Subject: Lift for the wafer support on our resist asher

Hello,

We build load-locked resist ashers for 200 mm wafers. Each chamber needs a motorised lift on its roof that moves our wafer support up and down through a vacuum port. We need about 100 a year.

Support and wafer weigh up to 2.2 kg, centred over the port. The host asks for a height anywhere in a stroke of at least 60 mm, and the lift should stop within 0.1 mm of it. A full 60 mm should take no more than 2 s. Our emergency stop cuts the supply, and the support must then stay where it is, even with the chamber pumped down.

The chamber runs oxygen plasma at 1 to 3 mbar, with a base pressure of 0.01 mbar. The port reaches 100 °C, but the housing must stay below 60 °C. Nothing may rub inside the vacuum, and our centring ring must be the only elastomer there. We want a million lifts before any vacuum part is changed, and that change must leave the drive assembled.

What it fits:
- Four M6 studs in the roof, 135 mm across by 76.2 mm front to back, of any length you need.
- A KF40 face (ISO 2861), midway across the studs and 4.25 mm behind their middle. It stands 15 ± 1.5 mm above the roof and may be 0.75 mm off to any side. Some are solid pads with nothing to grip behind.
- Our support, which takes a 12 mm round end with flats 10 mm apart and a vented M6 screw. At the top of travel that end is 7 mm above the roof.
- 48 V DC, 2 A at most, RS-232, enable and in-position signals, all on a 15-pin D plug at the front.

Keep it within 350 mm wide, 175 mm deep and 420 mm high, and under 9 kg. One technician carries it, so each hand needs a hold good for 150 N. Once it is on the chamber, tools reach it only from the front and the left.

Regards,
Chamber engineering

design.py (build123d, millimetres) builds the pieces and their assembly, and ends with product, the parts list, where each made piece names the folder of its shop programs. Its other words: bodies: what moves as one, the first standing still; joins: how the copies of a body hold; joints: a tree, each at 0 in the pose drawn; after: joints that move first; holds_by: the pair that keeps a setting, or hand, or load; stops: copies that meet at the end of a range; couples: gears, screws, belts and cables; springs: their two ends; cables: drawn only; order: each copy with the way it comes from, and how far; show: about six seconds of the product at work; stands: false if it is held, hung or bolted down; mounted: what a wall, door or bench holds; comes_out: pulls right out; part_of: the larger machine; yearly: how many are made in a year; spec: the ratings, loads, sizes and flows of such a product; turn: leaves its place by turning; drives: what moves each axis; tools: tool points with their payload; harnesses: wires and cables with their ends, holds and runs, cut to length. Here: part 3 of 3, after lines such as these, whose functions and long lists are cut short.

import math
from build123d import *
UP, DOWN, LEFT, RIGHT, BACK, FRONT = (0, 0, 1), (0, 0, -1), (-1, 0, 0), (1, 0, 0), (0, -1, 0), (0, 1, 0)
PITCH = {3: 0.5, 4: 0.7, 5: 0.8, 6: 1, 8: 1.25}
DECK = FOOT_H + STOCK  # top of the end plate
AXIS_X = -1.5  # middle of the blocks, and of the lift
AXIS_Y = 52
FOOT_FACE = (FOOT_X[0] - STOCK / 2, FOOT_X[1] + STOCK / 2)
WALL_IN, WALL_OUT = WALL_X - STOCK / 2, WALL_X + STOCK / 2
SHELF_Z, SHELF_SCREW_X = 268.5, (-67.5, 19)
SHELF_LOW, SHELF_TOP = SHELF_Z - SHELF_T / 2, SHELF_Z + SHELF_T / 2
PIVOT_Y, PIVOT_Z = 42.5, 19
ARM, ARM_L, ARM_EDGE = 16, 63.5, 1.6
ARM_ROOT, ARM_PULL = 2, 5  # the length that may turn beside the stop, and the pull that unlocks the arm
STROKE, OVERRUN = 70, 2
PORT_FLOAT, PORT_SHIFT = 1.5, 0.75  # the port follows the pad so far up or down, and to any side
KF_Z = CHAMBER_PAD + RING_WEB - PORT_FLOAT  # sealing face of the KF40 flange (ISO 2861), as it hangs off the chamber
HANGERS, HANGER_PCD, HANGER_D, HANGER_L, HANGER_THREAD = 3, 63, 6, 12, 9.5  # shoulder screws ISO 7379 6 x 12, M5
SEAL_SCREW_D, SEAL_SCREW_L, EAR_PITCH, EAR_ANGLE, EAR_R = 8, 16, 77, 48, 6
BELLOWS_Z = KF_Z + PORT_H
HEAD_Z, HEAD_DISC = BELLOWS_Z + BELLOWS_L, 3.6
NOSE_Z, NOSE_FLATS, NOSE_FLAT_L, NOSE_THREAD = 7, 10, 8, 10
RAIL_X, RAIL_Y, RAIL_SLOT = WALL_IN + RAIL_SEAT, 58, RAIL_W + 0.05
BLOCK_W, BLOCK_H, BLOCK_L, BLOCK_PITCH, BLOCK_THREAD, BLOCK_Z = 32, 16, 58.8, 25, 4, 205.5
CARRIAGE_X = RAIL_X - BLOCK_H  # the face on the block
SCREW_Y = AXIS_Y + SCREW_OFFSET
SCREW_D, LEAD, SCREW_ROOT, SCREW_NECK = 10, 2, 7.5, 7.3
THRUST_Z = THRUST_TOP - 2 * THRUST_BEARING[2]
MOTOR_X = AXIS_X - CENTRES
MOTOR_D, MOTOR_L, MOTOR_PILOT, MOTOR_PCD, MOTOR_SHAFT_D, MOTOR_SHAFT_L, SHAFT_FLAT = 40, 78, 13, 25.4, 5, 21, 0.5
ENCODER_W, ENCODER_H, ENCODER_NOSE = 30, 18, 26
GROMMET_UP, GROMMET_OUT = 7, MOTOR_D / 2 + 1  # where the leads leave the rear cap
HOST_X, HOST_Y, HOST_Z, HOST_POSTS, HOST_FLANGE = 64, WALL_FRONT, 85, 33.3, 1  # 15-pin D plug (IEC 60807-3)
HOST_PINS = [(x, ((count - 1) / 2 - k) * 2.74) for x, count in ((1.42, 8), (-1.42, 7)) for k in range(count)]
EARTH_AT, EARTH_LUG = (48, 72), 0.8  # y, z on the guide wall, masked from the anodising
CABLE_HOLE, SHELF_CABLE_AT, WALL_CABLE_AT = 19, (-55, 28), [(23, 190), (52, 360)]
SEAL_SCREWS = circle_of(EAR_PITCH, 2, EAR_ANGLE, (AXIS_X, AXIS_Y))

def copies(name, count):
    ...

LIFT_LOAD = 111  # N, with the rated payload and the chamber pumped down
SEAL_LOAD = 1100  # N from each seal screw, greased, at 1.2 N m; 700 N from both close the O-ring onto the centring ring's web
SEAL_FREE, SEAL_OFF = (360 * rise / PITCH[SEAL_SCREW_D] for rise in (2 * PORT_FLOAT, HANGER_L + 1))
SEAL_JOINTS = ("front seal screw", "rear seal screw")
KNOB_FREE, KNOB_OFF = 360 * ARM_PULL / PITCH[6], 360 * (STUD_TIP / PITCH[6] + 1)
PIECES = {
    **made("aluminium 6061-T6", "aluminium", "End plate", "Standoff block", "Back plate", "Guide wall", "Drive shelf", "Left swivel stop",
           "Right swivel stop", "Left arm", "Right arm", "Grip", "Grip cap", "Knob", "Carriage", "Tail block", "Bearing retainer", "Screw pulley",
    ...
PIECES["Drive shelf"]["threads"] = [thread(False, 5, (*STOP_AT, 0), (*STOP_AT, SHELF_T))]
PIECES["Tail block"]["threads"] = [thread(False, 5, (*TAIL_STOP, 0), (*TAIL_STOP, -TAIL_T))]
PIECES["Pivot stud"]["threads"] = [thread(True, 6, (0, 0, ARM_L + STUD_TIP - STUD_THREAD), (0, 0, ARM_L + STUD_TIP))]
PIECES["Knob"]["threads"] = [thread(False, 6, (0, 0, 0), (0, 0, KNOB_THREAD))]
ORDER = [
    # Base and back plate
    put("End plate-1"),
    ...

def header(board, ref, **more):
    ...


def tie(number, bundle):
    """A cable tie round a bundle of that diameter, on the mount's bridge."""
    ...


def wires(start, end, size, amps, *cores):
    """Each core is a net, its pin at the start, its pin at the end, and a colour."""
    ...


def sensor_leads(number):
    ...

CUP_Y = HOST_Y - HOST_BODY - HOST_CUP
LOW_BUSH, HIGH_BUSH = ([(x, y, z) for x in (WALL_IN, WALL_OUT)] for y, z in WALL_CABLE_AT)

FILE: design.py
# The motor's leads run up the left side, and the feedback crosses below them
HARNESSES = [
    {"name": "Motor", "after": "Driver board screw-4",
     "ends": {"motor": {"on": "Motor case-1", "by": "lead", "at": (MOTOR_X, SCREW_Y - GROMMET_OUT, SHELF_TOP - MOTOR_L + GROMMET_UP),
                        "out": BACK, "row": RIGHT, "pitch": 2},
              "bridge": header("Driver", "P2")},
     "holds": {"low": tie(1, 3.2), "high": tie(5, 3.2)},
     "runs": [{"via": ["motor", 70, "low", 75, (*SHELF_CABLE_AT, SHELF_Z), "high", 80, (-58, 50, 324), "bridge"], "cover": "twisted"}],
     "wires": wires("bridge", "motor", "AWG22", 0.8, ("FUSED_A", 1, 1, "orange"), ("MOTOR_B", 2, 2, "brown"))},
    {"name": "Link", "after": "Control board screw-6",
     "ends": {"feed": header("Control", "J3"), "command": header("Control", "J4"), "supply": header("Driver", "P1"), "logic": header("Driver", "P3")},
     "holds": {"wall": tie(8, 4.4)},
     "runs": [["feed", 45, "wall", 70, *HIGH_BUSH[::-1], "supply"], ["command", 45, (62, 86, 350), "wall", 85, *HIGH_BUSH[::-1], "logic"]],
     "wires": wires("feed", "supply", "AWG22", 1.5, ("+48V", 1, 1, "red"), ("GND", 2, 2, "black"))
     + wires("command", "logic", "AWG26", 0.01, ("RAISE", 1, 1, "yellow"), ("LOWER", 2, 2, "blue"), ("PWM", 3, 3, "white"), ("READY>+5V", 4, 4, "orange"),
             ("GND", 5, 5, "black"), ("TRIP", 6, 6, "violet"), ("CURRENT", 7, 7, "grey"), ("GND", 8, 8, "black"))},
    {"name": "Feedback", "after": "Control board screw-6",
     "ends": {"encoder": {"on": "Encoder-1", "by": "SL 5", "at": (MOTOR_X, SCREW_Y - ENCODER_NOSE, SHELF_TOP - MOTOR_L - ENCODER_H / 2),
                          "out": BACK, "row": RIGHT},
              "upper": sensor_leads(1), "lower": sensor_leads(2),
              "count": header("Control", "J5"), "home": header("Control", "J6"), "end": header("Control", "J7")},
     "holds": {"left": tie(2, 2.8), "trunk": tie(3, 4), "drop": tie(4, 2.2), "wall": tie(6, 4)},
     "runs": [{"via": ["encoder", 55, "left", 50, "trunk"], "cover": "twisted"},
              ["upper", 45, "drop", 35, "trunk"], ["lower", 60, (4, 16, 175), "trunk"],
              {"via": ["trunk", 80, *LOW_BUSH, "wall"], "cover": "braid"},
              ["wall", 30, "end"], ["wall", 45, "home"], ["wall", 60, "count"]],
     "wires": wires("count", "encoder", "AWG26", 0.06, ("GND", 1, 1, "black"), ("ENC_I", 2, 2, "green"), ("ENC_A", 3, 3, "yellow"),
                    ("+5V", 4, 4, "red"), ("ENC_B", 5, 5, "blue"))
     + wires("home", "upper", "AWG26", 0.02, ("+5V", 1, 1, "red"), ("HOME", 2, 2, "white"), ("GND", 3, 3, "black"))
     + wires("end", "lower", "AWG26", 0.02, ("+5V", 1, 1, "red"), ("END", 2, 2, "white"), ("GND", 3, 3, "black"))},
    {"name": "Host", "after": "Bracket screw-2",
     "ends": {"plug": {"on": "Host connector-1", "by": "solder", "at": (HOST_X, CUP_Y, HOST_Z), "out": BACK,
                       "pins": {str(k + 1): (HOST_X + x, CUP_Y, HOST_Z - y) for k, (x, y) in enumerate(HOST_PINS)}},
              "inlet": header("Control", "J1"), "signals": header("Control", "J2"),
              "earth": {"on": "Guide wall-1", "by": "ring M4", "at": (WALL_OUT, *EARTH_AT), "out": FRONT, "row": RIGHT}},
     "holds": {"wall": tie(7, 4.2)},
     "runs": [["plug", 58, "wall", 40, "signals"], ["wall", 50, "inlet"], ["plug", 55, "earth"]],
     "wires": wires("plug", "inlet", "AWG22", 1.5, ("48V_IN", 8, 1, "red"), ("GND", 6, 2, "black"))
     + wires("plug", "earth", "AWG20", 0, ("PE", 1, 1, "green-yellow"))
     + wires("plug", "signals", "AWG26", 0.01, ("ENABLE+", 9, 1, "orange"), ("ENABLE-", 10, 2, "brown"), ("POSITION-", 11, 3, "grey"),
             ("POSITION+", 12, 4, "violet"), ("GND", 13, 5, "black"), ("HOST_TX", 14, 6, "yellow"), ("HOST_RX", 15, 7, "blue"))},
]

product = {
    "name": "Process chamber wafer elevator",
    "yearly": 100,
    "part_of": "resist asher for 200 mm wafers",
    "stands": False,
    "mounted": copies("Standoff block", 2),
    "pieces": PIECES,
    "bodies": {
        "frame": ["End plate-1"],
        "port": ["Clamp ring-1", "Port body-1", "Bellows-1", *copies("Port hanger", HANGERS), *copies("Port set screw", HANGERS)],
        **{name: [copy] for name, copy in zip(SEAL_JOINTS, copies("Seal screw", 2))},
        "carriage": ["Carriage-1", "Guide block-1", "Lift shaft-1", "Lift head-1", "Drive nut-1", "Flag-1", "Keeper washer-1", "Keeper screw-1",
                     *copies("Carriage screw", 4), *copies("Pinch screw", 2), *copies("Nut screw", 3), *copies("Flag screw", 2),
                     *copies("Grease nipple", 2)],
        "screw": ["Lead screw-1", "Screw pulley-1", "Pulley flange-1", "Set screw-1", "Tail bearing inner-1",
                  *copies("Thrust bearing inner", 2), "Locknut-1"],
        "rotor": ["Motor shaft-1", "Motor pulley-1", "Set screw-2"],  # the armature's mass is counted with the motor case
        "left handle": ["Left arm-1", "Grip-1", "Grip cap-1", "Grip cap screw-1"],
        "right handle": ["Right arm-1", "Grip-2", "Grip cap-2", "Grip cap screw-2"],
        "left knob": ["Knob-1", "Disc spring-1"],
        "right knob": ["Knob-2", "Disc spring-2"],
    },
    "joins": [
        *[[name, "Back plate-1", "press"] for name in copies("Dowel", 2)],
        ["Dowel-3", "Guide wall-1", "press"],
        ["Bellows guard-1", "End plate-1", "press"],
        *[[f"Insulating sole-{n}", f"Standoff block-{n}", "glue"] for n in (1, 2)],  # epoxy; the mounting nuts press it into its seat
        *[[f"Pivot stud-{n}", f"Standoff block-{n}", "press"] for n in (1, 2)],
        *[[name, f"Standoff block-{k // 2 + 1}", "press"] for k, name in enumerate(copies("Swivel stop pin", 4))],
        ["Grip-1", "Left arm-1", "press"],
        ["Grip-2", "Right arm-1", "press"],
        ["Bellows-1", "Port body-1", "weld"],
        ["Lift shaft-1", "Carriage-1", "clamp"],
        ["Lift head-1", "Lift shaft-1", "weld"],  # laser, without filler
        ["Tail bearing inner-1", "Lead screw-1", "press"],
        ["Stop pad-1", "Stop bolt-1", "glue"],
        ["Stop pad-2", "Stop bolt-2", "glue"],
        ["Cable bush-1", "Drive shelf-1", "snap"],
        ["Cable bush-2", "Guide wall-1", "snap"],
        ["Cable bush-3", "Guide wall-1", "snap"],
    ],
    "joints": [
        {"name": "lift", "type": "slide", "on": "frame", "moves": "carriage", "at": [CARRIAGE_X, RAIL_Y, BLOCK_Z], "axis": DOWN,
         "range": [-OVERRUN, STROKE + OVERRUN]},
        {"name": "port float", "type": "slide", "on": "frame", "moves": "port", "at": [AXIS_X, AXIS_Y, DECK], "axis": UP, "range": [0, 2 * PORT_FLOAT],
         "after": dict.fromkeys(SEAL_JOINTS, SEAL_FREE)},
        *[{"name": name, "type": "screw", "on": "frame", "moves": name, "at": [x, y, DECK], "axis": UP, "pitch": PITCH[SEAL_SCREW_D],
           "range": [0, SEAL_OFF], "comes_out": True} for name, (x, y) in zip(SEAL_JOINTS, SEAL_SCREWS)],
        {"name": "screw", "type": "hinge", "on": "frame", "moves": "screw", "at": [AXIS_X, SCREW_Y, THRUST_Z], "axis": UP},
        {"name": "motor", "type": "hinge", "on": "frame", "moves": "rotor", "at": [MOTOR_X, SCREW_Y, SHELF_TOP], "axis": UP},
        {"name": "left knob", "type": "screw", "on": "frame", "moves": "left knob", "at": [FOOT_FACE[0] - ARM_L, PIVOT_Y, PIVOT_Z], "axis": LEFT,
         "pitch": PITCH[6], "range": [0, KNOB_OFF], "comes_out": True},
        {"name": "right knob", "type": "screw", "on": "frame", "moves": "right knob", "at": [FOOT_FACE[1] + ARM_L, PIVOT_Y, PIVOT_Z], "axis": RIGHT,
         "pitch": PITCH[6], "range": [0, KNOB_OFF], "comes_out": True},
        {"name": "left handle", "type": "turn-slide", "on": "frame", "moves": "left handle", "at": [FOOT_FACE[0], PIVOT_Y, PIVOT_Z], "axis": LEFT,
         "range": {"slide": [0, ARM_PULL], "turn": [0, 90]}, "after": {"left knob": KNOB_FREE, "left handle.slide": ARM_PULL},
         "holds_by": ["Left swivel stop-1", "Left arm-1"]},
        {"name": "right handle", "type": "turn-slide", "on": "frame", "moves": "right handle", "at": [FOOT_FACE[1], PIVOT_Y, PIVOT_Z], "axis": RIGHT,
         "range": {"slide": [0, ARM_PULL], "turn": [0, 90]}, "after": {"right knob": KNOB_FREE, "right handle.slide": ARM_PULL},
         "holds_by": ["Right swivel stop-1", "Right arm-1"]},
    ],
    "stops": [
        {"joint": "lift", "at": -OVERRUN, "between": ["Carriage-1", "Stop pad-1"]},
        {"joint": "lift", "at": STROKE + OVERRUN, "between": ["Carriage-1", "Stop pad-2"]},
        {"joint": "port float", "at": 0, "between": ["Port hanger-1", "End plate-1"]},
        {"joint": "port float", "at": 2 * PORT_FLOAT, "between": ["Clamp ring-1", "End plate-1"]},
        *[{"joint": f"{side.lower()} handle.turn", "at": at, "between": [f"{side} arm-1", f"{side} swivel stop-1"]}
          for side in ("Left", "Right") for at in (0, 90)],
    ],
    "couples": [
        {"follows": "screw", "drive": "lift", "ratio": 360 / LEAD, "between": ["Lead screw-1", "Drive nut-1"]},
        {"follows": "motor", "drive": "screw", "between": ["Motor pulley-1", "Screw pulley-1"], "belt": "Belt-1"},
    ],
    "springs": [{"copy": "Bellows-1", "from": ["port", [AXIS_X, AXIS_Y, BELLOWS_Z]], "to": ["carriage", [AXIS_X, AXIS_Y, HEAD_Z]]}],
    # Raising takes 111 N: 72 N against the air, 4 N against the bellows, 2 N for the rail's wipers and 33 N of weight.
    # 0.06 N m x 3 x 0.95 through a 2 mm lead at 30% gives 160 N; 3600 rpm gives 40 mm/s. The 4 degree lead angle holds without power.
    "drives": [{"joint": "lift", "by": ["Motor case-1", "Motor shaft-1"], "rated": 160, "peak": 320, "speed": 40, "brake": False}],
    "tools": [{"on": "Lift shaft-1", "at": [AXIS_X, AXIS_Y, NOSE_Z], "payload_kg": 2.5}],
    # Supply: 48 V DC, 1.5 A peak, from the host; the host's emergency stop removes it. Each board makes its own 5 V.
    # Host harness: connector to control board (48 V to its 2 A fuse, RS-232, enable, in position), and pin 1 to the earth screw.
    # Link harness: control board to driver board (fused 48 V; raise, lower and pulse width out; ready, trip and current back), through the wall's upper bush.
    # Motor harness: the driver's bridge to the motor (0.8 A; driven with 1.5 A at most; a resettable fuse ends a stall), through the shelf's bush.
    # Feedback harness: encoder (5 V, 60 mA) and both sensors (5 V, 20 mA each) to the control board, through the wall's lower bush.
    # The controller needs firmware, which is no part of this design; the sensors stop the lift only through it, the pads without it.
    "cables": [],
    "harnesses": HARNESSES,
    "order": ORDER,
    "show": [
        {"move": {"lift": STROKE}, "seconds": 1.8},
        {"move": {"lift": 0}, "seconds": 1.8},
        {"move": {"left knob": KNOB_FREE, "right knob": KNOB_FREE}, "seconds": 0.7},
        {"move": {"left handle.slide": ARM_PULL, "right handle.slide": ARM_PULL}, "seconds": 0.3},
        {"move": {"left handle.turn": 90, "right handle.turn": 90}, "seconds": 0.8},
        {"move": {"left handle.slide": 0, "right handle.slide": 0}, "seconds": 0.3},
        {"move": {"left knob": 0, "right knob": 0}, "seconds": 0.7},
    ],
    "spec": {
        "grams": 7500,
        "size": [314, 158, 380],
        "mates": [["Port body-1", "KF40 flange", [AXIS_X, AXIS_Y, KF_Z], DOWN]],
        "vacuum": ["Port body-1", "Bellows-1", "Lift head-1", "Lift shaft-1"],
        "mbar": 0.01, "meets": ["O2 plasma"], "wafer": 200, "range_c": [15, 100], "volts": 48, "watts": 40,
        "work": [{"drive": "motor", "by": "motor", "out": "lift", "travel": STROKE, "newtons": LIFT_LOAD, "rated": 60}],
        "loads": [{"on": "Lift shaft-1", "newtons": LIFT_LOAD, "way": DOWN},
                  *[{"on": "End plate-1", "newtons": SEAL_LOAD, "way": UP, "at": [x, y, DECK]} for x, y in SEAL_SCREWS]],
    },
}
